Subject: Robot cell for loading sacks on trucks

Hello,

We build bagging lines for putty-powder plants. Our customers still load trucks by hand. We want to sell them a robot arm that loads the sacks, with the conveyor line that feeds it. We expect to sell 60 cells a year and need a works cost near US$45,000 each. We supply the control cabinet and the safety fence.

The sacks are woven, weigh 40 kg and measure 700 x 430 x 140 mm. Some plants fill sacks only 370 mm wide, and changing over by hand is fine. They leave our bagging machine lumpy, 0.85 m above the floor. The cell must load 600 an hour, two shifts a day, in constant fine dust.

The arm must carry 160 kg at its tool flange, gripper included. Our other tools need a 63 mm pilot bore, with ten M10 threads and two 10 mm pin holes on a 125 mm circle. Sacks go anywhere out to 2.7 m from the arm's turning axis, from a truck floor at 1.2 m up to a top layer resting at 2.5 m. They must stay level within 1 degree on the way. Trucks park on different sides, so the arm must turn half a turn either way.

Halls have 5.5 m of clear height, and the feed line may take 7.5 m of floor length. Every frame must pass the door of a 40-foot high-cube container, 2.58 m high and 2.34 m wide. On site there is a forklift, so no single lift may exceed 1.5 t.

Each plant gives us three-phase 380 V at 50 A, and air at 6 bar that sags to 5. If power or air fails, nothing may fall or run back: not the arm, not the sacks in the gripper, not a loaded belt.

Please send us a layout and your reasoning.

Regards,
Head of product, bagging lines

## Design

**Two sacks per trip**

A trip is two swings of about 100°, four vertical moves and two gripper strokes. At half the waist's top speed, with 2.3 s for its ramps, that is 3.1 + 2.3 + 4 + 1 = 10.4 s. One sack a trip gives 346 an hour, too few; two give about 690. Two sacks weigh 80 kg, which leaves 80 kg for the gripper.

Woven, dusty sacks leak and sag, so suction loses to forks that carry from below. Forks need gaps under the sack, so the pick conveyor has 60 mm rollers at 120 mm pitch, not a belt.

**Why the arm stands 2.2 m up**

The tines hang 864 mm below the wrist pivot. When they open, their tips swing 152 mm lower, so a top layer resting at 2.5 m needs the wrist at about 3.52 m. An arm on the floor has its shoulder at 0.68 m and would have to reach 2.84 m straight up. Links of 1,260 and 1,400 mm, held to 155° at the elbow, span 2.60 m.

On a 2.2 m pedestal the shoulder is at 2.88 m, and both truck floor and top layer are in reach. The rollers' tops are at 2.48 m, close to the top layer, so the belt does most of the lifting while the arm works.

The belt climbs 1.73 m at 27°. At 20° the line would be 1.35 m longer, about 8.05 m, and break the 7.5 m limit. The slope calls for a rough-top belt. Its friction on a dusty sack must be at least tan 27° = 0.51, which is to be measured.

**Keeping sacks level with rods**

A six-axis arm could level the sacks, but needs two more drives. Four axes and two parallelograms do it with rods, which serves the cost target.

The forearm's motor stays at the shoulder and works through a crank and rod. At the elbow, its reducer and servo (66 + 31 kg) would add 97 × 9.81 × 1.26 = 1,200 N m to the shoulder, which has no such reserve.

The crank is 269 mm long. With the arms folded to 55°, its lever shrinks to 269 × sin 33° = 147 mm, so a peak of 11,000 N m puts 75 kN on the rod. The drive pin's weakest section is 40 mm across, 20 mm from the load: 75,000 × 20 / 6,283 = 239 MPa. Hence 42CrMo4, with ground seats; quenched and tempered, it yields at 650 MPa. Fatigue at the notch beside the collar is still to be worked out. A ball bearing between lower arm and crank closes the rod's force between them, which limits the tilting load on the reducers.

**Torque at each axis**

- **Shoulder:** with the lower arm level, the payload takes 160 × 9.81 × 1.26 = 1,978 N m. With the links' estimated weight it is 4,390, against 4,400 rated. A 35 N m servo through 171:1 gives 4,490 at 75% efficiency.
- **Forearm:** the payload takes 160 × 9.81 × 1.4 = 2,197 N m, and about 3,100 with the links. It uses the same servo and reducer, so there is one type of each to buy.
- **Waist:** the same servo drives a hollow reducer through gears, 35.61 × 125 / 32 = 139:1. That gives 129°/s at 3,000 rpm and leaves the centre free for cables.
- **Tool:** a 1.5 kW servo through 81:1, rated 490 N m.

**A full half turn each way**

A fixed stop takes up its own width. A 50 mm post against a 60 mm sleeve at 295 mm radius would end travel at ±169°. So the post stands on a slider that the turntable drags 65 mm either way, and the stop comes at ±182°.

Ten lines rise through an 88 mm bore. Between a grip in the base and one on the turntable, 1.3 m lies loose, which makes about 140° of twist a metre at the ends of the range.

**Forks that close by air**

Each sack rests on two combs of five tines. A 63 mm cylinder works each comb on a lever of at least 86.6 mm: 1,870 N × 0.0866 = 162 N m, or 135 at 5 bar. Half a sack and half the presser's force, 437 N at 206 mm, need 90 N m, and a 1 g stop needs 131.

In that stop each tine carries 127 N about 217 mm from its upright leg. Where it is 20 × 8 mm at the bend, that is 129 MPa, against the 205 at which stainless 304 yields.

A presser clamps each sack from above. Two handwheels move the side plates in by 50 mm each for narrow sacks; motors would add cost for a rare job. Valves that keep their position, with pilot checks, hold the forks shut if power or air fails.

**Flattening and feeding**

A cage of 14 bars rolls over each lumpy sack, 135 mm above 13 driven rollers. Springs hold it down and jack bolts set the gap. If trials with your sacks leave lumps, the springs must be stiffer. Two separately driven zones then place the sacks 840 mm apart, to match the gripper's heads.

Five sacks on the incline pull back with 200 × 9.81 × sin 27° × 0.056 = 50 N m. The worm gear doesn't lock itself, so its motor has a brake: 8 × 15 = 120 N m at the drum.

**What 60 a year allows**

Sixty sets don't pay for dies, and milling hollow arms from solid wastes metal and hours. The links are therefore sand castings, with 1.2° of draft and 3 to 4 mm of machining stock on most faces. In the hollow arms, side windows carry the cores.

- **Lower arm, forearm and wrist body:** A356 aluminium. In iron, the lower arm would weigh about 2.7 times as much and overload the shoulder.
- **Base, turntable and rocker:** cast iron.
- **Crank, three rods and lug bracket:** ductile iron.

Pilots centre the reducer joints. The pins beside them only set the angle, so they are diamond pins; round ones would fight the pilot.

Gripper plates and tines are laser-cut, and its beam is stock aluminium profile. The frames are sawn S235 tube. Pedestal, stay, stand, conveyor frame and incline are separate weldments, bolted through slotted plates and shims. One large frame would not pass the container door.

**Dust, assembly and service**

Six rod eyes and the rocker hub share one set of matched taper rollers, seal and cap, greased for life. Elbow and wrist use larger taper pairs behind lip seals. The reducers can be regreased through fill and drain points.

The frames go up first, then rollers, chains and belt. The arm is built from the waist outward. Lower arm and crank are paired on a bench and enter between the turntable's cheeks as one. The drive rod's upper bearings also go in on a bench, because the forearm hides the back of that eye. Arm and gripper then go onto the pedestal in one lift.

**Check against the brief**

- **160 kg payload:** to be tested. The shoulder is 10 N m under its rating by estimate, so a heavy casting would use that up. Its peak is 11,000 N m. The gripper must be held to 80 kg; it is about there by estimate, so what larger fork cylinders add must be saved elsewhere in it.
- **600 sacks an hour:** to be tested; about 690 by estimate with swings of 100°. Missed with a truck opposite the pick point: swings of 180° take 5.6 + 2.3 + 4 + 1 = 12.9 s, about 560 an hour. The empty return must then run faster and with steeper ramps than the caps below; how much is still to be worked out. Sacks beyond that point need swings of up to 281°, as the arm can't pass its stop: 8.7 + 2.3 + 4 + 1 = 16.0 s, about 450 an hour. A faster return alone doesn't mend that, so trucks must stand where few swings exceed 180°.
- **Anywhere out to 2.7 m:** met at the outer edge, with 3.04 m at the truck floor and more than 2.7 m at the top layer. Missed close in: folded to 55°, the arm can't bring the tool's axis nearer than 1.6 to 1.8 m, depending on height. A tighter fold would load the drive rod beyond its 75 kN. A truck's bed, about 2.4 m wide, can't stand wholly between 1.8 m and the arm's reach, so the truck must move up in steps and take its near sacks ahead of the pedestal or behind it, not beside it. Can your drivers do that?
- **Level within 1°:** to be tested. The linkage is exact, but it flexes most where a parallelogram lies nearly flat: lower arm far back, or forearm steeply down. The estimate there is 0.46°.
- **Half a turn each way:** met; the range is ±180°, the stop at ±182°.
- **Tool pattern:** met in size, but missed for a tool that brings its own pins: the gripper's two are pressed into the flange's holes and would have to be drawn. They belong in the tool spacer, which comes off with the gripper; that joint is still to be worked out and checked with the arm in motion.
- **Sacks 370 to 430 mm wide:** met; the gripper keeps 52 mm a side down to 330.
- **Bagging outlet at 0.85 m:** met in height; a sack's front end meets the belt at about 0.81 m, just past the tail cover. Whether the belt pulls in a lumpy sack from there is to be tested.
- **Clear height 5.5 m:** met; 4.90 m with the forearm on its upper buffer.
- **Line length 7.5 m:** met; 6.70 m.
- **Container door:** met; the tallest frame is 2.47 m, the widest 1.25 m.
- **Lifts under 1.5 t:** arm and gripper are about 1.28 t by estimate, to be weighed.
- **380 V, 50 A:** met at rated power; 21.35 kW of motors draw about 44 A at a combined efficiency and power factor of 0.74. Peaks are to be tested.
- **Air at 5 bar:** missed for the forks. The pressers weaken too, so a 1 g stop needs (2 × 196 + 201) × 0.206 = 122 of the 135 N m, but the weight of tines and pressers takes part of the rest. That is too little against a dropped sack: 80 mm cylinders would give 2,513 × 0.0866 = 218 N m, but add about 4 × 2 × (80² / 63² − 1) = 4.9 kg. Still to be worked out are their room beside the side plates, the tubes' way round them, and where the gripper saves that weight. For the pressers it depends on friction. With waist and tool capped as below, at an assumed 0.3 they hold 0.3 × (2 × 402 + 392) = 359 N, against a pull of 265 N. They need at least 265 / 1,196 = 0.22, to be confirmed on dusty sacks before release. At full waist speed over the pick point, the farther sack, 2.01 m out, would pull with 40 × 2.25² × 2.01 = 407 N.
- **Power or air failure:** the belt brake holds by calculation. The arm's brakes have no torque specified yet; the shoulder's must hold 4,390 / 171 = 26 N m at its servo. Once they are chosen, they, the valves' holding time and the pressers' grip while the brakes stop the waist are to be tested.
- **Two shifts in dust:** to be tested. The life of bearings and reducers at this duty, and how often the open chains need changing, must be worked out first.
- **US$45,000:** not costed. Four axes, shared drives and bearings, sand castings, stock profile and handwheels serve it, but the parts list must be priced before release.

Known weak spots:

- The pressers hold a sack with 407 N at 6 bar, which leaves nothing to spare at full waist speed over the pick point. With a sack 3.12 m out, the waist must stay under about 100°/s. While sacks are held, we therefore cap it at half speed, 65°/s, and its ramps at 1 rad/s². The tool gets the same caps: at its top speed of 220°/s, turning with the waist, the pull would be 40 × (1.13² × 2.7 + 4.97² × 0.42) = 553 N. With both capped it is 40 × (1.13² × 2.7 + 2.26² × 0.42) = 224 N outward and 40 × (1 × 2.7 + 2 × 0.42) = 142 N sideways, together 265 N, against 359 held at 5 bar. At that ramp both ways, two swings take 2 × 1.13 / 1 = 2.3 s longer. The gripper can lay its two sacks either way round, so the tool need turn 90° at most; that takes 1.57 / 1.13 + 1.13 = 2.5 s, within a swing's 2.7 s.
- Sacks drop at least 150 mm from the forks. Do your filled sacks survive that without bursting? If not, the forks must be redrawn to open with less drop.
- The roller chains are uncovered and rely on the fence. The opened tines leave no room for covers, so the fence's gate must stop the drives, and fitters must lock them off before they go in.
- The base sits on two round dowels 400 mm apart, which bind on a few hundredths of error. One of them should be a diamond pin; until it is, their fit needs a look on the first unit.

The model that follows still has 63 mm fork cylinders, the gripper's pins in the flange and two round dowels under the base. Larger cylinders, the moved pins and the diamond pin must be in before it is released. The caps on speed and ramps of waist and tool must be set in your cabinet before the arm carries sacks.

design.py (build123d, millimetres) builds the pieces and their assembly, and ends with product, the parts list, where each made piece names the folder of its shop programs. Its other words: bodies: what moves as one, the first standing still; joins: how the copies of a body hold; joints: a tree, each at 0 in the pose drawn; stops: copies that meet at the end of a range; loops: pins that close a linkage; couples: gears, screws, belts and cables; followers: pushed along until they touch; springs: their two ends; cables: drawn only; order: each copy with the way it comes from, and how far; show: about six seconds of the product at work; stands: false if it is held, hung or bolted down; mounted: what a wall, door or bench holds; yearly: how many are made in a year; spec: the ratings, loads, sizes and flows of such a product; drives: what moves each axis; tools: tool points with their payload. Part 1 of 6:

FILE: design.py
"""Four-axis sack-loading robot on its pedestal, with double fork gripper, pick conveyor, flattener and incline."""

from collections import defaultdict, namedtuple
from contextlib import contextmanager
from functools import cache
from math import acos, atan2, ceil, copysign, cos, degrees, hypot, pi, radians, sin, sqrt, tan

from build123d import *


# ---------------------------------------------------------------- the line: x = 0 is its end, y = 0 its near side
LINE_WIDTH = 950
LINE_MIDDLE = LINE_WIDTH / 2
ROLLER_D, ROLLER_HEIGHT, ROLLER_PITCH, PICK_ROLLERS = 60, 2450, 120, 15
PICK_LENGTH = PICK_ROLLERS * ROLLER_PITCH

# ---------------------------------------------------------------- the arm: X forward, Y up, Z toward the levelling linkage
PEDESTAL_HEIGHT = 2200
SHOULDER = (300, 680)
LOWER_ARM, FOREARM, WRIST_OFFSET = 1260, 1400, 250
TAIL = (-250, 100)  # drive rod's pin, from the elbow along the forearm; the crank repeats it
HORN = (315, 300)  # front levelling pins, from elbow and wrist
LUG = (-390, 230)  # rear levelling pins, from shoulder and elbow
CRANK = hypot(*TAIL)
HEADING, LEAN, DROOP = -101, 8, 34
WAIST_RANGE, LEAN_RANGE, RISE_RANGE = (-180, 180), (-45, 90), (-120, 15.5)
CRANK_TURN = degrees(atan2(TAIL[1], TAIL[0]))  # from the forearm's direction
PICK_POINT = (-PICK_LENGTH / 2, LINE_MIDDLE)
RADIUS = SHOULDER[0] + LOWER_ARM * sin(radians(LEAN)) + FOREARM * cos(radians(DROOP)) + WRIST_OFFSET
WAIST = (PICK_POINT[0] - RADIUS * cos(radians(HEADING)), PICK_POINT[1] - RADIUS * sin(radians(HEADING)))

DRAFT, STOCK, PRINT = 1.2, 4, 35  # castings: draft angle, machining stock, length of core prints
LEAD_IN = 0.8
SLIP, TIGHT, K5 = 0.04, 0.09, 0.01  # off a shaft that is pushed in by hand; on one that is pressed; on a ground bearing seat
DRIVEN = 0.05  # on a ground shaft that is pressed into a bored seat
P6 = 0.02  # on a diamond pin's shank, which must not turn in its H7 hole
DIAMOND_LAND, DIAMOND_WAIST = 0.2, 0.8  # a diamond pin's head, as parts of its diameter: the width of a land, and across the relief

BASE_SIDE, BASE_FOOT, BASE_HEIGHT, BASE_R, BASE_WALL = 720, 36, 150, 295, 30
BASE_SPANS = (640, 540)
BOX_END, BOX_WIDTH, BOX_WINDOW, BOX_MIDDLE = -400, 256, 170, 72
WAIST_CARRIER_D, WAIST_CARRIER_PCD, WAIST_CASE_D, WAIST_CASE_PCD, WAIST_FLANGE_D = 300, 240, 380, 412, 440
WAIST_PILOT, WAIST_SEAT, WAIST_MOTOR_SEAT, DOME_TOP = 5, 225, 430, 420
MODULE, PINION_TEETH, CENTRE_TEETH, BACKLASH = 2, 32, 125, 0.1
GEAR_DISTANCE = MODULE * (PINION_TEETH + CENTRE_TEETH) / 2
GEAR_BEARING, GEAR_BEARING_LEVEL = (120, 150, 16), 385  # ball bearing 61824 between the centre gear's hub and the turntable's roof
TUBE_D, TUBE_BORE, TUBE_SEAL_D = 100, 88, 120
GRIP_SCREWS, GRIP_LEVEL, GRIP_THICK, GRIP_GROOVE = [(85, -25), (85, 25)], 451, 20, 12  # the cables' grip above the waist tube
BASE_GRIP, HOLDER_SCREWS, BOX_CEILING = (-240, 0, 58), (-63, 63), 120  # their grip in the base
LOOP_R, LOOP_BEND = 170, 70  # their loop in the base
# A dog under the turntable drags a slider along a channel on the base, so that the waist passes a half turn each way before it is stopped
DOG_R, DRAG_TRAVEL, DRAG_FOOT, DRAG_POST, DRAG_FLOOR, DRAG_TOP = 295, 65, 80, 50, 140, 160

BIG_SERVO = dict(side=180, spigot=114.3, pcd=200, screw=12, flange=18, shaft=35, reach=79, length=300, cover=35, key=10, end_screw=12, flutes=())
WRIST_SERVO = dict(side=130, spigot=110, pcd=145, screw=8, flange=12, shaft=22, reach=55, length=163, cover=25, key=6, end_screw=6, flutes=(-36, -26, 26, 36))

CHEEK_R, CHEEK, CHEEKS = 192, 45, (245, -340)  # outer faces of the axis 2 and axis 3 cheeks
CHEEK_CABLE_HOLE, GROMMET_D, GROMMET_LENGTH, LIFTING_EYE = (250, 410), 70, 80, (330, 925)
BRACKET_SCREWS, BRACKET_DOWELS = [(75, 400), (135, 400), (75, 470), (135, 470)], [(55, 435), (155, 435)]
RV_CARRIER_D, RV_CARRIER_PCD, RV_CASE_D, RV_CASE_PCD, RV_FLANGE_D, RV_SCREWS = 275, 220, 328, 350, 376, 16
RV_INSET, RV_FLANGE, RV_PILOT, ADAPTOR = 100, 30, 5, 38  # the carrier's face lies RV_INSET inside the cheek's

ARM_HALF, ARM_WALL, ARM_HUB_R, FORK_HALF = 145, 18, 155, 63
ARM_WINDOWS = [(470, -50), (790, -55)]
FOREARM_HALF, FOREARM_WALL = 58, 12
BUFFER, BUFFER_STUD, BUFFER_GAP = (50, 20), (10, 15), 3  # end stops of axes 2 and 3, and the room before them at the end of the range
STOP_RIB, STOP_HEEL = (163, 215), (196, 197)  # angle of the face, and lever of its buffers, on the lower arm's hub and on the crank's ear
ENTRY, ENTRY_FLANGE, ENTRY_SCREWS = (28, 56, 18), (44, 86, 10), (12, 36)  # the cables' entry frames: window and its depth, flange, screws from the middle
# Their seats: x, y, z, and the direction out of the wall
ARM_ENTRY, ARM_EXIT, FOREARM_ENTRY, FOREARM_EXIT = (310, 61, 38, 87), (879, -45, 0, 0), (60, -80, 0, 215), (1305, 77, 0, 82)
SUPPORT, SUPPORT_FACE = (100, 180, 34), -ARM_HALF - 1  # ball bearing 6220 between lower arm and crank
LINK_STOP, STOP_SEAT, STOP_EAR = (225, -15), 45, (205, 205, 22)  # stop pin on the lower arm; angle, distance and radius of the crank's ear
FOREARM_WINDOWS = [((320, 118), (320, 118), 38), ((615, 115), (745, 102), 28), ((1040, 78), (1110, 67), 22)]
HUB_FACE, HUB_BORE, HUB_BEARING, HUB_SPAN, HUB_SEAL_D, RETAINER_PCD = 54, 95, 23, 48, 90, 108  # two 32012, their cones' outer faces at HUB_SPAN each way
HUB_CUP, HUB_SHOULDER_D = 17.5, 91  # ISO 355: the width of a 32012's cup, and the bore that clears its cage
HUB_GAP = HUB_SPAN - HUB_BEARING
CUP_SPAN = HUB_GAP + HUB_CUP
SHAFT_D, SHAFT_LAND, SHAFT_SEAT, SHAFT_HEAD = 72, 70, 60, (82, 6)  # in the fork, under the seals, in the bearings
ELBOW_FACE, WRIST_FACE = 146, 100
ELBOW_CAP, WRIST_CAP = (160, 120), (116, 98)  # diameter, screw circle

EYE_R, EYE_HALF, EYE_BORE, EYE_SEAL_D, EYE_PCD = 52, 28, 68, 65, 86
PIN_D, PIN_COLLAR_D, PIN_PLAY = 40, 50, 2  # PIN_PLAY: from a boss to the eye beside it
COLLAR, PAIR, PAIR_CUPS = 14, 40, 31  # a link pin's collar; two 32008 to ISO 355 back to back, over their cones and over their cups
EYE_SPIGOT = PIN_PLAY + 2 * EYE_HALF - COLLAR - (PAIR + PAIR_CUPS) / 2  # of the cap, which clamps the cups on the seat's shoulder
EYE_DEPTH = EYE_SPIGOT + PAIR_CUPS
DRIVE_SHANK = (50, 78)  # of the drive rod's two pins
DRIVE_ROD_PLANE, LEVEL_ROD_PLANE, ROCKER_PLANE = -53, 220, 170
ROD_BOW, REAR_BOW, ROD_KNEE = 62, 45, 260
FRONT_HALF, FRONT_NECK, FRONT_WEB = (33, 22), 70, 10  # the front rod: half its height and width, its solid ends, and its web
ROD_SWING = 8  # the drive rod goes onto its upper pin swung back by this angle
BOSS = 40  # length of a link pin's seat
TAIL_FACE = DRIVE_ROD_PLANE + EYE_HALF + PIN_PLAY
CRANK_FACE = DRIVE_ROD_PLANE - EYE_HALF - PIN_PLAY
LEVEL_FACE = LEVEL_ROD_PLANE - EYE_HALF - PIN_PLAY
CRANK_PLANE = -172
HORN_PLATE = (107, 147)
HORN_FOOT, HORN_ROOT = (-96, -46), 4  # underside and top of the foot that carries the horn behind the barrel, and the fillet at its root
WRIST_MOTOR_SEAT, WRIST_CASE_SEAT, WRIST_R = -30, -115, 103
WRIST_CASE_D, WRIST_CASE_PCD, WRIST_CARRIER_D, WRIST_CARRIER_PCD, WRIST_OUTPUT = 160, 186, 120, 92, -208
BRACKET_AT = [(120, -22), (120, -58)]


# ================================================================ outlines and features
UP, DOWN, RIGHT, LEFT, BACK, FRONT = (0, 0, 1), (0, 0, -1), (1, 0, 0), (-1, 0, 0), (0, 1, 0), (0, -1, 0)
PITCH = {3: 0.5, 4: 0.7, 5: 0.8, 6: 1, 8: 1.25, 10: 1.5, 12: 1.75, 16: 2, 20: 2.5}
TAP_DRILL = {3: 2.5, 4: 3.3, 5: 4.2, 6: 5, 8: 6.8, 10: 8.5, 12: 10.2, 16: 14, 20: 17.5}
CLEARANCE = {3: 3.4, 4: 4.5, 5: 5.5, 6: 6.6, 8: 9, 10: 11, 12: 13.5, 16: 17.5, 20: 22}
POINT, TWIST_POINT = 140, 118  # point angles of carbide and twist drills


def ring(d, count, start=0, centre=(0, 0)):
    """Points evenly spaced on a circle."""
    turns = [radians(start + 360 * k / count) for k in range(count)]
    return [(centre[0] + d / 2 * cos(t), centre[1] + d / 2 * sin(t)) for t in turns]


def polar(r, turn):
    return r * cos(radians(turn)), r * sin(radians(turn))


def beside(turn, along, across):
    """A point along a ray from the origin, and to the left of it."""
    (x, y), (u, v) = polar(along, turn), polar(across, turn + 90)
    return x + u, y + v


def flank(hub_r, circle):
    """The direction in which a band leaves a hub about the origin, anticlockwise, for a circle (x, y, r)."""
    x, y, r = circle
    return degrees(atan2(y, x) - acos((hub_r - r) / hypot(x, y))) + 90


def grid(xs, ys):
    return [(x, y) for x in xs for y in ys]


def on_z(points, z):
    return [(a, b, z) for a, b in points]


def on_y(points, y):
    return [(a, y, b) for a, b in points]


def on_x(points, x):
    return [(x, a, b) for a, b in points]


def wrap(circles, grow=0):
    """The face inside a band laid anticlockwise round circles (x, y, r); it bends inward where r is negative."""
    circles = [(Vector(x, y), r + grow) for x, y, r in circles]
    normals = []
    for (a, ra), (b, rb) in zip(circles, circles[1:] + circles[:1]):
        turn = atan2((b - a).Y, (b - a).X) - acos((ra - rb) / (b - a).length)
        normals.append(Vector(cos(turn), sin(turn)))
    edges = []
    for k, (centre, r) in enumerate(circles):
        before, after = normals[k - 1], normals[k]
        following, next_r = circles[(k + 1) % len(circles)]
        if (before - after).length > 1e-6:
            edges.append(Edge.make_tangent_arc(centre + before * r, Vector(-before.Y, before.X), centre + after * r))
        edges.append(Edge.make_line(centre + after * r, following + after * next_r))
    face = Face(Wire(edges))
    return face if face.normal_at().Z > 0 else -face


def oblong(x0, x1, y0, y1, r):
    """Circles for wrap() that give a rectangle with round corners."""
    return [(x0 + r, y0 + r, r), (x1 - r, y0 + r, r), (x1 - r, y1 - r, r), (x0 + r, y1 - r, r)]


def slot(a, b, r):
    return [(*a, r)] if a == b else [(*a, r), (*b, r)]


def outline(circles):
    if len(circles) > 1:
        return wrap(circles)
    x, y, r = circles[0]
    return Face(Wire.make_circle(r, Plane((x, y, 0))))


def prism(circles, z0, z1, plane=Plane.XY):
    return plane * Solid.extrude(Pos(0, 0, z0) * outline(circles), (0, 0, z1 - z0))


def drafted(circles, z0, z1, edge=0, draft=DRAFT):
    """The outline at z0, narrowing toward z1, where its edge is rounded."""
    face = Pos(0, 0, z0) * outline(circles)
    with BuildPart() as half:
        add(Solid.extrude_taper(face, (0, 0, abs(z1 - z0)), draft))
        if edge:
            fillet(half.faces().sort_by(Axis.Z)[-1].edges(), edge)
    return half.part.solid() if z1 > z0 else half.part.solid().mirror(Plane.XY.offset(z0))


def slab(circles, z0, z1, edge=0):
    """A cast body that is widest at the parting, z = 0."""
    return drafted(circles, 0, z1, edge).fuse(drafted(circles, 0, z0, edge))


def sunk(circles, floor, top, edge=0, draft=2):
    """A cast pocket with this outline at its floor, widening toward top."""
    grow = abs(top - floor) * tan(radians(draft))
    return drafted([(x, y, r + grow) for x, y, r in circles], top, floor, edge, draft)


def spun(profile, at=(0, 0, 0), way=UP):
    """A body of revolution from (r, z) corners."""
    face = Face(Wire.make_polygon([(r, 0, z) for r, z in profile]))
    return Plane(at, z_dir=way) * Solid.revolve(face, 360, Axis.Z)


def rod(d, z0, z1, at=(0, 0, 0), way=UP, bore=0):
    return spun([(bore / 2, z0), (d / 2, z0), (d / 2, z1), (bore / 2, z1)], at, way)


def block(x0, x1, y0, y1, z0, z1):
    (x0, x1), (y0, y1), (z0, z1) = sorted((x0, x1)), sorted((y0, y1)), sorted((z0, z1))
    return Solid.make_box(x1 - x0, y1 - y0, z1 - z0, Plane((x0, y0, z0)))


def cut(*solids):
    add(list(solids), mode=Mode.SUBTRACT)


# A machined feature: its spots lie on the finished face, and way points out of it, toward the tool.
Feature = namedtuple("Feature", "kind name spots way d depth was point", defaults=(0, 0, POINT))


def faced(name, spots, way, d, stock=STOCK + 2, was=0):
    """A round flat face; was: the opening in its middle."""
    return Feature("face", name, spots, way, d, stock, was)


def milled(name, spot, way, sides, stock=STOCK + 2):
    """A flat face right across the piece, sides long and wide."""
    return Feature("flat", name, [spot], way, sides, stock)


def bored(name, spots, way, d, depth, was=0):
    """An H7 seat with a lead-in."""
    return Feature("bore", name, spots, way, d, depth, was)


def roughed(name, spots, way, d, depth, was=0):
    """A seat that is opened and given its lead-in here, and finished in line with another."""
    return Feature("rough", name, spots, way, d, depth, was)


def in_line(name, spots, way, d, depth):
    """One finishing pass to H7 through what is roughed."""
    return Feature("line", name, spots, way, d, depth)


def recessed(name, spots, way, d, depth, was=0):
    return Feature("recess", name, spots, way, d, depth, was)


def drilled(name, spots, way, d, depth):
    return Feature("drill", name, spots, way, d, depth)


def twist_drilled(feature):
    """A blind hole from the jig, whose floor keeps the twist drill's point."""
    return feature._replace(point=TWIST_POINT)


def clamping(spots, way, depth):
    """Holes by which a casting is screwed to the machine's table; they stay as drains and for cable ties."""
    return drilled("clamping holes", spots, way, 6.6, depth)


def reamed(name, spots, way, d, depth):
    return Feature("ream", name, spots, way, d, depth)


def gauge_hole(spot, way):
    """One of a pair in two neighbouring links: a two-pin gauge enters both at the axis's zero, which is measured once at the works."""
    return twist_drilled(reamed("mastering hole", [spot], way, 6, 10))


def on_rim(r, turn, z):
    """A spot on a round boss about Z, and the way out of it."""
    return (*polar(r, turn), z), (*polar(1, turn), 0)


def tapped(name, spots, way, d, depth):
    return Feature("tap", name, spots, way, d, depth)


def countersunk(name, spots, way, d, depth):
    """A through hole for an ISO 10642 screw of size d."""
    return Feature("sink", name, spots, way, d, depth)


def pocketed(name, spot, way, circles, depth):
    """A milled pocket or window: circles lie in the plane of the face, about spot."""
    return Feature("pocket", name, [spot], way, circles, depth)


def face_plane(spot, way):
    return Plane(spot, x_dir=BACK if abs(way[0]) > 0.99 else RIGHT if abs(way[0]) < 0.01 else Vector(BACK).cross(Vector(way)), z_dir=way)


def drill_size(feature):
    """Diameter and full depth of the drill that opens a hole."""
    d, depth = feature.d, feature.depth
    if feature.kind == "tap":
        return TAP_DRILL[d], depth + 2 * PITCH[d]
    if feature.kind == "ream":
        return d - 0.3, depth + 1
    return CLEARANCE[d] if feature.kind == "sink" else d, depth


def removed(feature, spot):
    """What one feature takes away at one spot."""
    kind, d, depth, way = feature.kind, feature.d, feature.depth, feature.way
    if kind == "face":
        return rod(d, 0, depth, spot, way)
    if kind == "flat":
        return face_plane(spot, way) * block(-d[0] / 2, d[0] / 2, -d[1] / 2, d[1] / 2, 0, depth)
    if kind == "pocket":
        return prism(d, -depth, 1, face_plane(spot, way))
    if kind in ("recess", "seat", "line"):
        return rod(d, -depth, 1, spot, way)
    if kind in ("bore", "rough"):
        return spun([(0, -depth), (d / 2, -depth), (d / 2, -LEAD_IN), (d / 2 + LEAD_IN, 0), (d / 2 + LEAD_IN, 0.5), (0, 0.5)], spot, way)
    core, full = drill_size(feature)
    tip = [(0, -full - core / 2 / tan(radians(feature.point / 2))), (core / 2, -full)]
    if kind == "drill":
        return spun([*tip, (d / 2, 1), (0, 1)], spot, way)
    if kind == "ream":
        return spun([*tip, (d / 2, 0.15 - full), (d / 2, 1), (0, 1)], spot, way)
    if kind == "sink":
        return spun([*tip, (core / 2, core / 2 - 1.12 * d), (1.12 * d, 0), (1.12 * d, 1), (0, 1)], spot, way)
    return spun([*tip, (core / 2, -depth), (d / 2, -depth), (d / 2, 1), (0, 1)], spot, way)


def machine(features):
    """Cuts the features, in their order, from the part being built."""
    for feature in features:
        cut(*[removed(feature, spot) for spot in feature.spots])


# ================================================================ pieces from bar, tube and sheet
# Turned: outside and inside are steps (diameter, z of its end), counted from z = start; lead is the largest chamfer.
Turned = namedtuple("Turned", "start outside inside features lead", defaults=((), (), LEAD_IN))
# Bar: a section sawn to length along X, then drilled in a jig and milled.
Bar = namedtuple("Bar", "section length features mitres milling", defaults=((), (0, 0), ()))
# Sheet: a cut outline on z = 0 with holes (diameter, points), windows, and flanges (edge, leg, angle, radius) folded along X; then drilled and milled.
# A flange that tapers also has its widths at the root and at the tip.
Sheet = namedtuple("Sheet", "thickness outline holes windows features flanges milling", defaults=((), (), (), (), ()))


def turned_profile(piece):
    """The (r, z) corners of a turned piece, with a lead-in on each outer corner."""
    def steps(rows):
        ends = [piece.start] + [end for _, end in rows]
        return [Vector(d / 2, z) for (d, end), start in zip(rows, ends) for z in (start, end)]

    corners, profile = steps(piece.outside) + steps(piece.inside or [(0, piece.outside[-1][1])])[::-1], []
    for k, corner in enumerate(corners):
        before, after = corners[k - 1] - corner, corners[(k + 1) % len(corners)] - corner
        size = round(min(piece.lead, before.length / 3, after.length / 3), 1)
        if corner.X > 0 and after.cross(before).Z > 0 and size >= 0.3:
            profile += [corner + before.normalized() * size, corner + after.normalized() * size]
        else:
            profile.append(corner)
    return [(p.X, p.Y) for p in profile]


def turned(piece):
    with BuildPart() as part:
        with BuildSketch(Plane.XZ) as section:
            Polygon(*turned_profile(piece), align=None)
        revolve(section.sketch, Axis.Z)
        machine(piece.features)
    return part.part


def box_tube(w, h, wall):
    return {"type": "box", "w": w, "h": h, "wall": wall, "r": 1.5 * wall}


def flat_bar(w, h, r=0):
    return {"type": "rect", "w": w, "h": h, "r": r}


def round_bar(d, wall=0):
    return {"type": "tube", "d": d, "wall": wall} if wall else {"type": "round", "d": d}


def section_face(section):
    kind, w, h, wall, r = (section.get(key, 0) for key in ("type", "w", "h", "wall", "r"))
    with BuildSketch() as sketch:
        if kind in ("round", "tube"):
            with Locations(Rot(0, 0, 90 * (kind == "round"))):
                Circle(section["d"] / 2)
            if wall:
                Circle(section["d"] / 2 - wall, mode=Mode.SUBTRACT)
        elif kind == "angle":
            Polygon((0, 0), (w, 0), (w, wall), (wall, wall), (wall, h), (0, h), align=None)
        elif kind == "polygon":
            Polygon(*section["outline"], align=None)
            for hole in section["holes"]:
                Polygon(*hole, align=None, mode=Mode.SUBTRACT)
        else:
            RectangleRounded(w, h, r) if r else Rectangle(w, h)
            if wall:
                RectangleRounded(w - 2 * wall, h - 2 * wall, r - wall, mode=Mode.SUBTRACT)
    return sketch.sketch


def sawn(piece):
    spare = 100 * any(piece.mitres)
    with BuildPart() as part:
        extrude(Plane.YZ.offset(-spare) * section_face(piece.section), piece.length + 2 * spare, dir=RIGHT)
        for x, mitre, keep in zip((0, piece.length), piece.mitres, (Keep.TOP, Keep.BOTTOM)):
            if spare:
                split(bisect_by=Plane((x, 0, 0), z_dir=(cos(radians(mitre)), -sin(radians(mitre)), 0)), keep=keep)
        machine(piece.features)
        machine(piece.milling)
    return part.part


def panel(x0, x1, y0, y1):
    return [(x0, y0), (x1, y0), (x1, y1), (x0, y1)]


def sheet_face(piece):
    """The flat middle of a sheet piece; its outline is a polygon, or circles for wrap()."""
    with BuildSketch() as sketch:
        add(outline(piece.outline)) if len(piece.outline[0]) == 3 else Polygon(*piece.outline, align=None)
        for d, points in piece.holes:
            with Locations(*points):
                Circle(d / 2, mode=Mode.SUBTRACT)
        for window in piece.windows:
            add(outline(window), mode=Mode.SUBTRACT)
    return sketch.sketch


def flange_sides(span, widths):
    """Where a flange's root and tip begin and end along X; without widths it is as wide as the sheet."""
    return [(span.center().X - w / 2, span.center().X + w / 2) for w in widths or [span.size.X] * 2]


def cut_sheet(piece):
    face, t = sheet_face(piece), piece.thickness
    span = face.bounding_box()
    with BuildPart() as part:
        extrude(face, t, dir=UP)
        for edge, leg, angle, r, *widths in piece.flanges:
            y, way = (span.max.Y, 1) if edge > 0 else (span.min.Y, -1)
            fold = Axis((0, y, t + r if angle > 0 else -r), RIGHT)
            (x0, x1), (tip0, tip1) = flange_sides(span, widths)
            root = Face(Wire.make_polygon([(x0, y, 0), (x1, y, 0), (x1, y, t), (x0, y, t)]))
            flat = Face(Wire.make_polygon([(x0, y), (x1, y), (tip1, y + way * leg), (tip0, y + way * leg)]))
            add(Solid.revolve(root, abs(angle), fold if angle * way > 0 else -fold))
            extrude(flat.rotate(fold, angle * way), t, dir=Vector(UP).rotate(Axis.X, angle * way))
        machine(piece.features)
        machine(piece.milling)
    return part.part


def toothed(blank, teeth, z0, z1):
    """Cuts involute teeth of 20 degrees into a turned blank; a tooth lies on +X."""
    pitch = MODULE * teeth / 2
    base, root, tip = pitch * cos(radians(20)), pitch - 1.25 * MODULE, pitch + MODULE + 0.5
    roll = lambda r: tan(acos(base / r)) - acos(base / r)
    gap = lambda r: (pi / 2 + BACKLASH / MODULE) / teeth - roll(pitch) + roll(max(r, base))
    at = lambda r, side: (r * cos(gap(r)), side * r * sin(gap(r)))
    foot = root + 0.3 * MODULE
    with BuildSketch(Plane.XY.offset(z0 - 1)) as space:
        with BuildLine():
            for side in (1, -1):
                ThreePointArc(at(foot, side), at(pitch, side), at(tip, side))
                Line(at(foot, side), (root, side * (at(foot, 1)[1] - 0.2 * MODULE)))
            Line(at(tip, 1), at(tip, -1))
            Line(*[(root, side * (at(foot, 1)[1] - 0.2 * MODULE)) for side in (1, -1)])
        make_face()
    one = extrude(space.sketch, z1 - z0 + 2, dir=UP, mode=Mode.PRIVATE)
    with BuildPart() as gear:
        add(blank)
        cut(*[Rot(0, 0, (k + 0.5) * 360 / teeth) * one for k in range(teeth)])
    return gear.part


# ================================================================ the list of pieces
PIECES, MAKERS = {}, {}
STEEL, ALUMINIUM, STAINLESS, ALLOY_STEEL = "mild steel S235", "aluminium 6061-T6", "stainless steel 304", "alloy steel 42CrMo4"
WHITE, GREY, ORANGE, DARK = "#ecece8 paint", "#cfd1c6 paint", "#ee7514 paint", "#25282d paint"


def made(material, finish):
    """Lists a piece that the shop makes, under the name of its function."""
    def listed(make):
        folder = make.__name__.removeprefix("make_")
        name = folder.replace("_", " ").capitalize()
        PIECES[name], MAKERS[name] = {"folder": folder, "material": material, "finish": finish}, cache(make)
        return make
    return listed


def bought(sold_as, finish, material, name=None, **more):
    """Lists a bought piece; the parts of one unit share sold_as."""
    def listed(make):
        title = name or make.__name__.removeprefix("make_").replace("_", " ").capitalize()
        PIECES[title], MAKERS[title] = {"bought": sold_as, "finish": finish, "material": material, **more}, cache(make)
        return make
    return listed


def threads(features):
    """The tapped holes of a bought piece."""
    return [{"male": False, "d": f.d, "pitch": PITCH[f.d], "from": list(spot), "to": list(Vector(spot) - Vector(f.way) * f.depth)}
            for f in features if f.kind == "tap" for spot in f.spots]


# ================================================================ the arm's castings
# Each has an outer body with machining stock, its sand cores with their prints, and a table of machined features.
def side_prints(circles, z0, z1):
    """A core's prints through both side walls."""
    return slab(circles, z0 - PRINT, z1 + PRINT)


def blend(piece, radius, *bodies):
    """Adds bodies to a casting, with a fillet where they meet it."""
    add(list(bodies))
    fillet(piece.edges(Select.NEW), radius)


def entry_seat(entry):
    """Its Z points out of the wall, its X across the arm."""
    return Plane(entry[:3], x_dir=UP, z_dir=(*polar(1, entry[3]), 0))


def entry_pad(entry):
    (x, y, z, turn), long, wide = entry, ENTRY_FLANGE[0] / 2 + 3, ENTRY_FLANGE[1] / 2 + 3
    return Pos(x, y) * Rot(0, 0, turn) * slab(oblong(-10, 3, -long, long, 4), z - wide, z + wide, 2)


def entry_core(entry):
    """It leaves the window, and a seat without draft for the frame."""
    (x, y, z, turn), long, wide = entry, ENTRY_FLANGE[0] / 2 + 5, ENTRY_FLANGE[1] / 2 + 5
    window = Pos(0, 0, z) * slab(oblong(-2 * ENTRY[2], 15, -ENTRY[0] / 2, ENTRY[0] / 2, 8), -ENTRY[1] / 2, ENTRY[1] / 2, 6)
    seat = slab(oblong(-10, PRINT, -long, long, 4), z - wide, z + wide) & block(0, 2 * PRINT, -2 * long, 2 * long, z - 2 * wide, z + 2 * wide)
    return Pos(x, y) * Rot(0, 0, turn) * window.fuse(seat)


def entry_screws(entry):
    seat, (along, across) = entry_seat(entry), ENTRY_SCREWS
    return twist_drilled(tapped("entry screws", [tuple(seat.from_local_coords(spot)) for spot in grid((-across, across), (-along, along))], tuple(seat.z_dir), 5, 12))


def buffer_holes(spots, way):
    return twist_drilled(tapped("buffer studs", spots, tuple(Vector(way).normalized()), BUFFER_STUD[0], BUFFER_STUD[1] + 3))


def casting(outer, cores, jigged, features):
    with BuildPart() as piece:
        add(outer)
        if cores:
            cut(*cores)
        machine(jigged)
        machine(features)
    return piece.part


BASE_HOLES = [(sx * a / 2, sy * b / 2) for a, b in (BASE_SPANS, BASE_SPANS[::-1]) for sx in (1, -1) for sy in (1, -1)]
BASE_DOWELS = [(BASE_SPANS[0] / 2, 200), (BASE_SPANS[0] / 2, -200)]
WAIST_CARRIER_SCREWS = [point for turn in (-30, -10, 10, 30) for point in ring(WAIST_CARRIER_PCD, 3, 60 + turn)]
BOX_SCREWS = grid((-105, 105), (BOX_MIDDLE - 50, BOX_MIDDLE, BOX_MIDDLE + 50))
WAIST_GAUGE, WAIST_DRAIN = 110, (0, -61, BASE_HEIGHT - 35)  # the drain is the lowest point of the waist's grease room
BASE_JIG = [clamping(on_z(ring(440, 8, 22.5), BASE_HEIGHT), UP, 44), tapped("connector plate screws", on_x(BOX_SCREWS, BOX_END), LEFT, 6, 12),
            gauge_hole(*on_rim(BASE_R - 2, WAIST_GAUGE, 120)), twist_drilled(tapped("grip holder screws", on_z(grid(BASE_GRIP[:1], HOLDER_SCREWS), BOX_CEILING), DOWN, 6, 13))]
DRAG_SCREWS, DRAG_PAD = grid((-DOG_R - 54, -DOG_R + 54), (-100, -35, 35, 100)), (136, BOX_WIDTH - 8)
BASE_FEATURES = [
    milled("mounting face", (-20, 0, 0), DOWN, (BASE_SIDE + 60, BASE_SIDE + 20)),
    faced("seat under the top", [(0, 0, BASE_HEIGHT - 35)], DOWN, 280, 9, was=80),
    tapped("grease drain", [WAIST_DRAIN], DOWN, 8, 36),
    reamed("dowel holes", on_z(BASE_DOWELS, 0), DOWN, 20, BASE_FOOT + 2),
    drilled("bolt holes", on_z(BASE_HOLES, 0), DOWN, CLEARANCE[20], BASE_FOOT + 1),
    faced("top", [(0, 0, BASE_HEIGHT)], UP, 340, was=70),
    bored("carrier pilot", [(0, 0, BASE_HEIGHT)], UP, WAIST_CARRIER_D, WAIST_PILOT, was=80),
    bored("cable tube seat", [(0, 0, BASE_HEIGHT - WAIST_PILOT)], UP, TUBE_D, 32, was=80),
    drilled("carrier screws", on_z(WAIST_CARRIER_SCREWS, BASE_HEIGHT - WAIST_PILOT), UP, CLEARANCE[16], 32),
    faced("bolt seats", on_z(BASE_HOLES, BASE_FOOT - 1), UP, 42, 3),
    milled("stop pad", (-DOG_R, 0, DRAG_TOP), UP, DRAG_PAD),
    tapped("cover screws", on_z(DRAG_SCREWS, DRAG_TOP), UP, 10, 18),
    pocketed("stop channel", (-DOG_R, 0, DRAG_TOP), UP, slot((0, -DRAG_TRAVEL + 0.15), (0, DRAG_TRAVEL - 0.15), DRAG_FOOT / 2 + 0.15), DRAG_TOP - DRAG_FLOOR),
]


def drag_pad(inset=0):
    long, wide = (side / 2 - inset for side in DRAG_PAD)
    return oblong(-DOG_R - long, -DOG_R + long, -wide, wide, 12)


@cache
def base_outer():
    half, under = BASE_SIDE / 2, -STOCK
    with BuildPart() as base:
        add(drafted(oblong(-half, half, -half, half, 20), 0, BASE_FOOT, 4))
        add(drafted(oblong(-half, half, -half, half, 20), 0, under))
        blend(base, 8, drafted([(0, 0, BASE_R)], 5, BASE_HEIGHT - 3, 12))
        blend(base, 3, drafted([(0, 0, 165)], BASE_HEIGHT - 10, BASE_HEIGHT + STOCK))
        add(slab(oblong(BOX_END - 20, -200, -BOX_WIDTH / 2, BOX_WIDTH / 2, 12), under, BASE_HEIGHT - 8, 3))
        gusset = drafted(oblong(240, 460, -13, 13, 8), 10, BASE_HEIGHT - 6, 4) - prism([(345, 160, 6), (470, 10, 6), (480, 160, 6)], -20, 20, Plane.XZ)
        blend(base, 3, *[Rot(0, 0, turn) * gusset for turn in (45, 135, 225, 315)])
        add(drafted(drag_pad(), BOX_CEILING + 10, DRAG_TOP + STOCK))
    return base.part


@cache
def base_cores():
    with BuildPart() as core:
        add(slab([(0, 0, BASE_R - BASE_WALL - 2)], -PRINT, BASE_HEIGHT - 41, 12))
        add(slab(oblong(BOX_END - 30, -200, -BOX_WINDOW / 2, BOX_WINDOW / 2, 14), -PRINT + 4, BOX_CEILING, 10))
        add(slab(oblong(BOX_END - 50, BOX_END + 30, -BOX_WIDTH / 2 - 15, BOX_WIDTH / 2 + 15, 10), -PRINT + 8, BASE_HEIGHT) & block(BOX_END - 60, BOX_END, -200, 200, -60, 200))
        add(drafted([(0, 0, 45)], BASE_HEIGHT - 50, BASE_HEIGHT + PRINT))
    return [core.part]


@made("cast iron", WHITE)
def make_base():
    return casting(base_outer(), base_cores(), BASE_JIG, BASE_FEATURES)


WAIST_MOTOR_SCREWS = ring(BIG_SERVO["pcd"], 4, 45, (-GEAR_DISTANCE, 0))
CHEEK_SCREWS = ring(RV_CASE_PCD, RV_SCREWS, 180 / RV_SCREWS, SHOULDER)
GREASE_HOLES = [(95, 55), (95, -55), (-15, 108), (-15, -108)]
ARM_THROAT, CRANK_HUB_R, CRANK_END = (215, -265, -160), ARM_HUB_R - 3, (CRANK, 0, 52)
# The directions in which the links' stop faces lie at the ends of their ranges
FORWARD_FACE, BACKWARD_FACE = 90 - LEAN_RANGE[1] + flank(ARM_HUB_R, ARM_THROAT), 90 - LEAN_RANGE[0] + STOP_RIB[0]
DOWNWARD_FACE, UPWARD_FACE = CRANK_TURN + RISE_RANGE[0] + STOP_HEEL[0], CRANK_TURN + RISE_RANGE[1] - flank(CRANK_HUB_R, CRANK_END)
BUFFER_ROOM = BUFFER[1] + BUFFER_GAP
LEDGE_ENDS = (-120, 95)  # of the stop ledge, along the shoulder's axis


def by_shoulder(turn, along, across):
    x, y = beside(turn, along, across)
    return SHOULDER[0] + x, SHOULDER[1] + y


TURNTABLE_BUFFERS = [buffer_holes([(*by_shoulder(FORWARD_FACE, 110, -ARM_HUB_R - BUFFER_ROOM), z) for z in (-60, 0, 60)], polar(1, FORWARD_FACE + 90)),
                     buffer_holes([(*by_shoulder(UPWARD_FACE, 135, CRANK_HUB_R + BUFFER_ROOM), CRANK_PLANE - 3)], polar(1, UPWARD_FACE - 90))]
TURNTABLE_JIG = [
    *TURNTABLE_BUFFERS,
    gauge_hole(*on_y([polar(241, -WAIST_GAUGE)], 245), *on_y([polar(1, -WAIST_GAUGE)], 0)),
    *[gauge_hole((SHOULDER[0] + CHEEK_R + 2, SHOULDER[1], z), RIGHT) for z in (CHEEKS[0] - CHEEK / 2, CHEEKS[1] + CHEEK / 2)],
    tapped("grease holes", on_y(GREASE_HOLES, DOME_TOP + 5), BACK, 8, 34),
    clamping(on_y([(310, -130), (385, 0), (310, 130)], 247), FRONT, 65),
    *[clamping(on_z([(75, 535), (360, 450), (412, 492), (190, 480)], z), way, CHEEK + 4) for z, way in zip(CHEEKS, (UP, DOWN))],
]
TURNTABLE_FEATURES = [
    faced("reducer face", [(0, WAIST_SEAT, 0)], FRONT, 490, 9, was=360),
    bored("reducer spigot", [(0, WAIST_SEAT, 0)], FRONT, WAIST_CASE_D, 30, was=360),
    tapped("reducer screws", on_y(ring(WAIST_CASE_PCD, 16, 11.25), WAIST_SEAT), FRONT, 12, 24),
    faced("dog pad", [(DOG_R, WAIST_SEAT, 0)], FRONT, 146, was=30),
    bored("dog seat", [(DOG_R, WAIST_SEAT, 0)], FRONT, PIN_D, STOP_SEAT, was=30),
    faced("gear bearing boss", [(0, GEAR_BEARING_LEVEL, 0)], FRONT, GEAR_BEARING[1] + 40, 4, was=136),
    bored("gear bearing seat", [(0, GEAR_BEARING_LEVEL, 0)], FRONT, GEAR_BEARING[1], GEAR_BEARING[2] + 0.3, was=100),
    recessed("room for its inner ring", [(0, GEAR_BEARING_LEVEL + GEAR_BEARING[2], 0)], FRONT, GEAR_BEARING[1] - 8, 2, was=100),
    faced("motor face", [(-GEAR_DISTANCE, WAIST_MOTOR_SEAT, 0)], BACK, 280, 10, was=90),
    bored("motor spigot", [(-GEAR_DISTANCE, WAIST_MOTOR_SEAT, 0)], BACK, BIG_SERVO["spigot"], 12, was=90),
    tapped("motor screws", on_y(WAIST_MOTOR_SCREWS, WAIST_MOTOR_SEAT), BACK, 12, 21),
    faced("seal face", [(0, DOME_TOP, 0)], BACK, 130, 20, was=90),
    bored("seal seat", [(0, DOME_TOP, 0)], BACK, TUBE_SEAL_D, 12, was=90),
    faced("grip seats", on_y(GRIP_SCREWS, DOME_TOP), BACK, 28, 8),
    tapped("grip screws", on_y(GRIP_SCREWS, DOME_TOP), BACK, 6, 15),
    *[feature for z, way in zip(CHEEKS, (UP, DOWN)) for feature in (
        faced("cheek", [(*SHOULDER, z)], way, 2 * CHEEK_R + 6, was=300),
        bored("reducer seat", [(*SHOULDER, z)], way, RV_CASE_D, CHEEK + 1, was=300),
        recessed("cable hole", [(*CHEEK_CABLE_HOLE, z)], way, GROMMET_D, GROMMET_LENGTH - 3, was=44),
        tapped("reducer screws", on_z(CHEEK_SCREWS, z), way, 12, 26))],
    faced("bracket pad", [(105, 435, CHEEKS[0] + 5)], UP, 140),
    tapped("bracket screws", on_z(BRACKET_SCREWS, CHEEKS[0] + 5), UP, 16, 29),
    reamed("bracket dowels", on_z(BRACKET_DOWELS, CHEEKS[0] + 5), UP, 16, 21),
]


@cache
def waist_dome():
    """The round gear housing with the motor tower and the dog's lug."""
    with BuildPart() as dome:
        add(spun([(0, WAIST_SEAT - STOCK), (240, WAIST_SEAT - STOCK), (242, 262), (234, 270), (218, 274), (212, 318), (168, 415), (150, DOME_TOP + 2), (0, DOME_TOP + 7)], way=BACK))
        add(spun([(0, 250), (84, 252), (84, 400), (0, 402)], (-GEAR_DISTANCE, 0, 0), BACK))
        add(slab(oblong(-GEAR_DISTANCE - 98, -GEAR_DISTANCE + 85, 396, WAIST_MOTOR_SEAT + 6, 8), -97, 97, 4))
        add(slab(oblong(225, DOG_R + 45, WAIST_SEAT - STOCK + 1, 278, 6), -45, 45, 4))
    return dome.part


def stop_lugs():
    """A ledge on the front wall stops axis 2 both ways, a lug on the far cheek axis 3."""
    r, room = 4, BUFFER_ROOM + 4
    ledge = [(*by_shoulder(FORWARD_FACE, 66, -ARM_HUB_R - room), r), (*by_shoulder(BACKWARD_FACE, 194, room), r), (*by_shoulder(BACKWARD_FACE, 290, room), r),
             (478, 440, r), (*by_shoulder(FORWARD_FACE, 137, -ARM_HUB_R - room), r)]
    lug = [(*by_shoulder(DOWNWARD_FACE, 226, -room), r), (*by_shoulder(DOWNWARD_FACE, 174, -room), r), (*by_shoulder(UPWARD_FACE, 95, CRANK_HUB_R), -BUFFER_ROOM),
           (*by_shoulder(UPWARD_FACE, 161, CRANK_HUB_R + room), r), (46, 530, r), (46, 425, r), (58, 425, r), (115, 465, -30)]
    root = CHEEKS[1] + CHEEK
    return prism(ledge, *LEDGE_ENDS), prism(lug, root - 5, -ARM_HALF - 3) - prism([(86, 533, 24), (130, 536, 11)], root - 6, 0)


@cache
def turntable_outer():
    near, far = CHEEKS
    side = [(*SHOULDER, CHEEK_R + 7), (75, 520, 45), (70, 290, 40), (310, 425, 178)]
    with BuildPart() as turntable:
        add(slab(side, far + 2, near - 2, 10))
        add(prism([(470, far + 199, 200), (1000, far + 9, 10), (1000, near - 9, 10), (350, near - 119, 120)], -100, 600, Plane.YZ), mode=Mode.INTERSECT)
        add(slab([(*LIFTING_EYE, 42), (*SHOULDER, 130)], far + 2, 20, 10))
        add(waist_dome())
        add([drafted([(*SHOULDER, CHEEK_R - 4)], z - 20 * s, z + STOCK * s) for z, s in zip(CHEEKS, (1, -1))])
        blend(turntable, 4, drafted([(105, 435, 66)], near - 25, near + 5 + STOCK))
    return turntable.part


@cache
def turntable_cores():
    near, far = CHEEKS[0] - CHEEK, CHEEKS[1] + CHEEK
    with BuildPart() as trough:
        add(slab([(310, 425, 140), (432, 540, 20), (80, 540, 20), (82, 310, 20)], far, near, 12))
        add(prism([(470, far + 164, 165), (1000, far + 9, 10), (1000, near - 9, 10), (365, near - 99, 100)], -100, 600, Plane.YZ), mode=Mode.INTERSECT)
        add(slab([(0, 455, 20), (250, 470, 20), (520, 525, 20), (520, 980, 20), (0, 980, 20)], far - 0.5, near + 0.5, 8))
        cut(waist_dome(), *stop_lugs())
        add(side_prints([(*SHOULDER, RV_CASE_D / 2 + 1)], *CHEEKS[::-1]))
        add([side_prints([(*CHEEK_CABLE_HOLE, 35.5)], *CHEEKS[::-1]), side_prints([(*LIFTING_EYE, 24)], CHEEKS[1], 0)])
    with BuildPart() as gear_room:
        add(slab(oblong(-255, DOG_R + 60, WAIST_SEAT - 50, WAIST_SEAT + 4, 10), -255, 255) - waist_dome())
        add(rod(PIN_D - 2 * STOCK, WAIST_SEAT - 30, WAIST_SEAT + STOP_SEAT + 2, (DOG_R, 0, 0), BACK))
        boss = [(95, 397), (92, GEAR_BEARING_LEVEL - 2), (72, GEAR_BEARING_LEVEL - 2), (71, 398)]
        add(spun([(0, WAIST_SEAT - 30), (185, WAIST_SEAT - 30), (186, 300), (142, 385), (128, 395), *boss, (54, 399), (54, 440), (0, 442)], way=BACK))
        add(spun([(0, 280), (53, 280), (53, 465), (0, 467)], (-GEAR_DISTANCE, 0, 0), BACK))
    return [trough.part.fuse(gear_room.part)]


@made("cast iron", WHITE)
def make_turntable():
    return casting(turntable_outer(), turntable_cores(), TURNTABLE_JIG, TURNTABLE_FEATURES)


def fork_features(x, face, cap, was=58):
    """Both cheeks of a fork, with the recess for the shaft's head and the screws of its cap; the second is bored with the first on a plug."""
    floor = SHAFT_HEAD[1] - face
    return [
        faced("sleeve side", [(x, 0, face)], UP, cap[0] + 6, was=was),
        bored("sleeve seat", [(x, 0, face)], UP, SHAFT_D, face - FORK_HALF + 2, was=was),
        faced("cap side", [(x, 0, -face)], DOWN, cap[0] + 6, was=was),
        recessed("head recess", [(x, 0, -face)], DOWN, SHAFT_HEAD[0] + 2, SHAFT_HEAD[1], was=was),
        bored("shaft seat", [(x, 0, floor)], DOWN, SHAFT_D, 2 - floor - FORK_HALF, was=was),
        tapped("cap screws", on_z(ring(cap[1], 4, 45, (x, 0)), -face), DOWN, 6, 14),
    ]

def hub_drain(r, z):
    """The plugged outlet of a reducer's grease, in the rim of the link on its carrier."""
    spot, way = on_rim(r, DRAIN_TURN, z)
    return twist_drilled(tapped("grease drain", [spot], way, 8, r - DRAIN_R))


def carrier_features(z, way, thread, was=0):
    """What a link has for a reducer's carrier, whose face lies on z: pilot, twelve screws, dowel, and the way to the grease drain."""
    rim = z + RV_PILOT * way[2]
    return [
        faced("hub face", [(0, 0, rim)], way, 2 * ARM_HUB_R, was=was),
        bored("carrier pilot", [(0, 0, rim)], way, RV_CARRIER_D, RV_PILOT, was=was),
        tapped("carrier screws", on_z(CARRIER_SCREWS, z), way, 16, thread),
        reamed("carrier dowel", [(*CARRIER_DOWEL, z)], way, 16, 17),
        drilled("grease way", [(*polar(DRAIN_R, DRAIN_TURN), z)], way, TAP_DRILL[8], DRAIN_DEPTH + 2),
    ]


ARM_SIDE = [(0, 0, ARM_HUB_R), ARM_THROAT, (680, 1350, 1485), (LOWER_ARM, 0, 86), (700, 2530, -2495), (260, 260, -200)]
ARM_ROOM = [(0, 0, ARM_HUB_R - ARM_WALL), (*ARM_THROAT[:2], ARM_THROAT[2] - ARM_WALL), (680, 1350, 1485 - ARM_WALL), (LOWER_ARM, 0, 86 - ARM_WALL + 4), (700, 2530, -2495 - ARM_WALL), (260, 260, -200 - ARM_WALL)]
CARRIER_SCREWS = [point for turn in (-22.5, -7.5, 7.5, 22.5) for point in ring(RV_CARRIER_PCD, 3, 60 + turn)]
CARRIER_DOWEL, DRAIN_R, DRAIN_TURN, DRAIN_DEPTH, ARM_HUB_WALL = (-80, 0), 118, 240, 14, 39
ARM_DRAIN = hub_drain(ARM_HUB_R - 3, ARM_HALF - DRAIN_DEPTH)
ARM_BUFFERS = buffer_holes([(*beside(*STOP_RIB, z * tan(radians(DRAFT))), z) for z in (-28, -84)], (*polar(1, STOP_RIB[0] + 90), -tan(radians(DRAFT))))
LOWER_ARM_JIG = [*[clamping(on_z([(185, -70), (185, 30), (630, -55), (1110, -20)], ARM_HALF * way[2]), way, ARM_WALL + 3) for way in (UP, DOWN)],
                 ARM_DRAIN, ARM_BUFFERS, entry_screws(ARM_ENTRY), entry_screws(ARM_EXIT), gauge_hole(*on_rim(ARM_HUB_R - 2.5, 270, 120))]
LOWER_ARM_FEATURES = [
    *carrier_features(ARM_HALF, UP, ARM_HUB_WALL + 5),
    *fork_features(LOWER_ARM, ELBOW_FACE, ELBOW_CAP),
    faced("bearing face", [(0, 0, SUPPORT_FACE)], DOWN, SUPPORT[1] + 46, was=160),
    bored("bearing seat", [(0, 0, SUPPORT_FACE)], DOWN, SUPPORT[1] - SLIP, SUPPORT[2], was=160),
    faced("stop pad", [(*LINK_STOP, SUPPORT_FACE)], DOWN, 70),
    bored("stop seat", [(*LINK_STOP, SUPPORT_FACE)], DOWN, PIN_D, STOP_SEAT),
]


@cache
def lower_arm_outer():
    with BuildPart() as arm:
        add(slab(ARM_SIDE, -ARM_HALF, ARM_HALF, 10))
        blend(arm, 3, drafted([(0, 0, ARM_HUB_R - 8)], ARM_HALF - 12, ARM_HALF + RV_PILOT + STOCK))
        add([drafted([(LOWER_ARM, 0, 79)], (ARM_HALF - 12) * s, (ELBOW_FACE + STOCK) * s) for s in (1, -1)])
        add([drafted([pad], 12 - ARM_HALF, SUPPORT_FACE - STOCK) for pad in ((0, 0, SUPPORT[1] / 2 + 20), (*LINK_STOP, 32))])
        tip = STOP_RIB[1] + BUFFER[0] / 2
        add(slab([(*beside(STOP_RIB[0], *corner), 8) for corner in ((tip, -8), (135, -8), (95, -100), (tip, -24))], -115, 5, 3))
        add(entry_pad(ARM_ENTRY))
    return arm.part


@cache
def lower_arm_cores():
    inside = ARM_HALF - ARM_WALL
    with BuildPart() as core:
        add(slab(ARM_ROOM, -inside, inside, 10))
        cut(sunk([(0, 0, 140)], ARM_HALF - ARM_HUB_WALL, inside + 1, 6))
        cut(*[sunk([boss], SUPPORT_FACE + depth + 7, -inside - 1, 6) for boss, depth in (((0, 0, SUPPORT[1] / 2 + 22), SUPPORT[2]), ((*LINK_STOP, 34), STOP_SEAT))])
        cut(*[sunk([(LOWER_ARM, 0, 54)], (FORK_HALF - 5) * s, (inside + 1) * s) for s in (1, -1)])
        cut(block(ARM_EXIT[0] - ARM_WALL, ARM_EXIT[0] + 3, -ARM_HUB_R, ARM_HUB_R, -ARM_HALF, ARM_HALF))  # the fork's floor
        add(slab(oblong(ARM_EXIT[0] + 1, LOWER_ARM + 86 + PRINT, -170, 125, 20), -FORK_HALF, FORK_HALF, 18))
        add([side_prints(slot((x - 15, y), (x + 15, y), 35), -ARM_HALF, ARM_HALF) for x, y in ARM_WINDOWS])
        add(side_prints([(LOWER_ARM, 0, 33)], -ARM_HALF, ARM_HALF))
        add([drafted([(0, 0, 85)], 0, -ARM_HALF - PRINT), drafted([(0, 0, 64)], 0, inside - 6, 8)])
        add([entry_core(ARM_ENTRY), entry_core(ARM_EXIT)])
    return [core.part]


@made("aluminium A356", WHITE)  # the foundry delivers the three aluminium castings solution treated and aged to T6
def make_lower_arm():
    return casting(lower_arm_outer(), lower_arm_cores(), LOWER_ARM_JIG, LOWER_ARM_FEATURES)


def hub_features(x, was=78):
    """Seats of a pair of taper rollers, their seal and retainer."""
    return [
        faced("retainer face", [(x, 0, HUB_FACE)], UP, RETAINER_PCD + 20, FOREARM_HALF - HUB_FACE + 1, was=was),
        bored("bearing seat", [(x, 0, HUB_FACE)], UP, HUB_BORE - TIGHT, HUB_FACE + CUP_SPAN, was=was),
        recessed("room for the cage", [(x, 0, -CUP_SPAN)], UP, HUB_SHOULDER_D, HUB_SPAN - CUP_SPAN, was=was),
        Feature("seat", "seal seat", [(x, 0, -HUB_SPAN)], UP, HUB_SEAL_D, FOREARM_HALF - HUB_SPAN + 0.5, was),
        tapped("retainer screws", on_z(ring(RETAINER_PCD, 6, 0, (x, 0)), HUB_FACE), UP, 5, 12),
    ]


def pin_seat(at, face, length, way, shank=PIN_D):
    """A boss faced on both sides and bored for a link pin that stands out toward way."""
    back = face - length * way[2]
    return [faced("pin boss", [(*at, face)], way, 2 * EYE_R + 6, was=shank - 20), bored("pin seat", [(*at, face)], way, shank, length + 0.5, was=shank - 20),
            faced("back of the boss", [(*at, back)], (0, 0, -way[2]), 84, was=shank - 10)]


TAIL_BACK = FOREARM_HALF - 2
FOREARM_SIDE = [(*TAIL, 58), (0, 0, 70), (190, -135, -150), (600, -2400, -2447), (FOREARM, 0, 66), (FOREARM, 800, -733), (560, -1900, 2092), (230, -1300, 1508)]
FOREARM_ROOM = [(-92, 150, 17), (-92, 6, 13), (0, 0, -64), (86, 8, 12), (190, -135, -150 - FOREARM_WALL), (600, -2400, -2447 - FOREARM_WALL),
                (1325, -25, 12), (FOREARM, 0, -60), (1345, 45, 11), (FOREARM, 800, -733 - FOREARM_WALL), (560, -1900, 2092 - FOREARM_WALL), (230, -1300, 1508 - FOREARM_WALL)]
FOREARM_JIG = [clamping(on_z([(90, 140), (470, 120), (900, 95), (1250, 15)], FOREARM_HALF * way[2]), way, FOREARM_WALL + 3) for way in (UP, DOWN)]
FOREARM_JIG += [entry_screws(FOREARM_ENTRY), entry_screws(FOREARM_EXIT)]
# A snout under the elbow's hub takes the cables in along their way; its X points out of the entry's seat
SNOUT, SNOUT_BEND = Pos(*FOREARM_ENTRY[:2]) * Rot(0, 0, FOREARM_ENTRY[3]), (-55, -12)
FOREARM_FEATURES = [*hub_features(0), *hub_features(FOREARM), *pin_seat(TAIL, TAIL_FACE, TAIL_BACK - TAIL_FACE, DOWN, DRIVE_SHANK[0])]


@cache
def forearm_outer():
    with BuildPart() as forearm:
        add(slab(FOREARM_SIDE, -FOREARM_HALF, FOREARM_HALF, 7))
        cut(sunk([(TAIL[0] - 10, TAIL[1] - 25, 140)], TAIL_FACE + 2, -FOREARM_HALF - 2, 6))
        cut(sunk([(-182, 52, 14), (-138, 32, 14), (-138, 150, 14), (-182, 144, 14)], 2, FOREARM_HALF + 1, 6))
        blend(forearm, 2, drafted([(*TAIL, 46)], -5, TAIL_FACE - STOCK))
        half = ENTRY_FLANGE[1] / 2 + 3
        add([SNOUT * slab([(-1, 21, 4), (*SNOUT_BEND, 37), (-150, -45, 14), (-1, -40, 4)], -half, half, 2), entry_pad(FOREARM_EXIT)])
    return forearm.part


@cache
def forearm_cores():
    inside = FOREARM_HALF - FOREARM_WALL
    with BuildPart() as core:
        add(slab(FOREARM_ROOM, -inside, inside, 8))
        add([side_prints(slot(*window), -FOREARM_HALF, FOREARM_HALF) for window in FOREARM_WINDOWS])
        add(SNOUT * slab([(-30, 0, 13), (*SNOUT_BEND, 25), (-150, -60, 14), (-50, -50, 14)], 1 - ENTRY[1] / 2, ENTRY[1] / 2 - 1, 6))
        add([entry_core(FOREARM_ENTRY), entry_core(FOREARM_EXIT)])
    hubs = [side_prints([(x, 0, 42)], -FOREARM_HALF, FOREARM_HALF) for x in (0, FOREARM)]
    return [core.part, *hubs, side_prints([(*TAIL, 21)], TAIL_FACE, FOREARM_HALF)]


@made("aluminium A356", WHITE)
def make_forearm():
    return casting(forearm_outer(), forearm_cores(), FOREARM_JIG, FOREARM_FEATURES)


def eye_features(x, way, middle=0):
    """An eye for a matched pair of taper rollers: its cap lies toward way, its seal on the other side."""
    top, out = middle + EYE_HALF * way[2], way[2]
    return [
        faced("cap face", [(x, 0, top)], way, 2 * EYE_R + 6, was=44),
        bored("bearing seat", [(x, 0, top)], way, EYE_BORE - 0.02, EYE_DEPTH, was=44),
        tapped("cap screws", on_z(ring(EYE_PCD, 4, 45, (x, 0)), top), way, 6, 12),
        faced("seal face", [(x, 0, top - 2 * EYE_HALF * out)], (0, 0, -out), 2 * EYE_R + 6, was=44),
        bored("seal seat", [(x, 0, top - 2 * EYE_HALF * out)], (0, 0, -out), EYE_SEAL_D, 2 * EYE_HALF - EYE_DEPTH + 0.5, was=44),
    ]


def eye(x, middle=0):
    z0, z1 = middle - EYE_HALF - STOCK + 1, middle + EYE_HALF + STOCK - 1
    return slab([(x, 0, EYE_R)], z0, z1, 3)


def cored_hole(at, r, z0, z1):
    """A hole that the two halves of the mould leave."""
    return sunk([(*at, r)], 0, z1).fuse(sunk([(*at, r)], 0, z0))


def link_rod(length, side, half, panels, neck, web=14):
    """A cast rod of I section: an eye at each end, panels sunk between flanges and ribs."""
    with BuildPart() as link:
        add(slab(side, -half, half, 4))
        cut(*[sunk(panel, web / 2 * s, (half + 1) * s, 4, 4) for panel in panels for s in (1, -1)])
        blend(link, neck, eye(0), eye(length))
        cut(*[cored_hole((x, 0), 26, -40, 40) for x in (0, length)])
    return link.part


def bowed(bow, end_r, r):
    """The side of a rod along the lower arm that stands off by bow between its knees."""
    far = LOWER_ARM - ROD_KNEE
    return [(20, 6, end_r), (ROD_KNEE + 20, bow - 400 - r, -400), (far - 20, bow - 400 - r, -400), (LOWER_ARM - 20, 6, end_r), (far, bow - 200, 200 + r), (ROD_KNEE, bow - 200, 200 + r)]


def bays(start, end, y, r):
    """Three panels between a rod's flanges."""
    bay = (end - start) / 3
    return [oblong(start + 7 + k * bay, start - 7 + (k + 1) * bay, y + 11 - r, y + r - 11, 8) for k in range(3)]


FRONT_ROD_JIG = [clamping([(x, 0, FRONT_WEB / 2) for x in (100, 200, FOREARM - 200, FOREARM - 100)], UP, FRONT_WEB + 2)]
REAR_ROD_JIG = [clamping([(x, y, 22) for x, y in ((100, 19), (200, 36), (LOWER_ARM - 200, 36), (LOWER_ARM - 100, 19))], UP, 46)]
DRIVE_ROD_JIG = [clamping([(x, y, 25) for x, y in ((90, 22), (300, ROD_BOW), (LOWER_ARM - 300, ROD_BOW), (LOWER_ARM - 90, 22))], UP, 52)]
FRONT_ROD_FEATURES = [*eye_features(0, UP), *eye_features(FOREARM, UP)]
REAR_ROD_FEATURES = [*eye_features(0, DOWN), *eye_features(LOWER_ARM, UP)]
DRIVE_ROD_FEATURES = [*eye_features(0, UP), *eye_features(LOWER_ARM, DOWN)]


@cache
def front_rod_outer():
    r, half = FRONT_HALF
    return link_rod(FOREARM, slot((25, 0), (FOREARM - 25, 0), r), half, bays(FRONT_NECK, FOREARM - FRONT_NECK, 0, r), 8, FRONT_WEB)
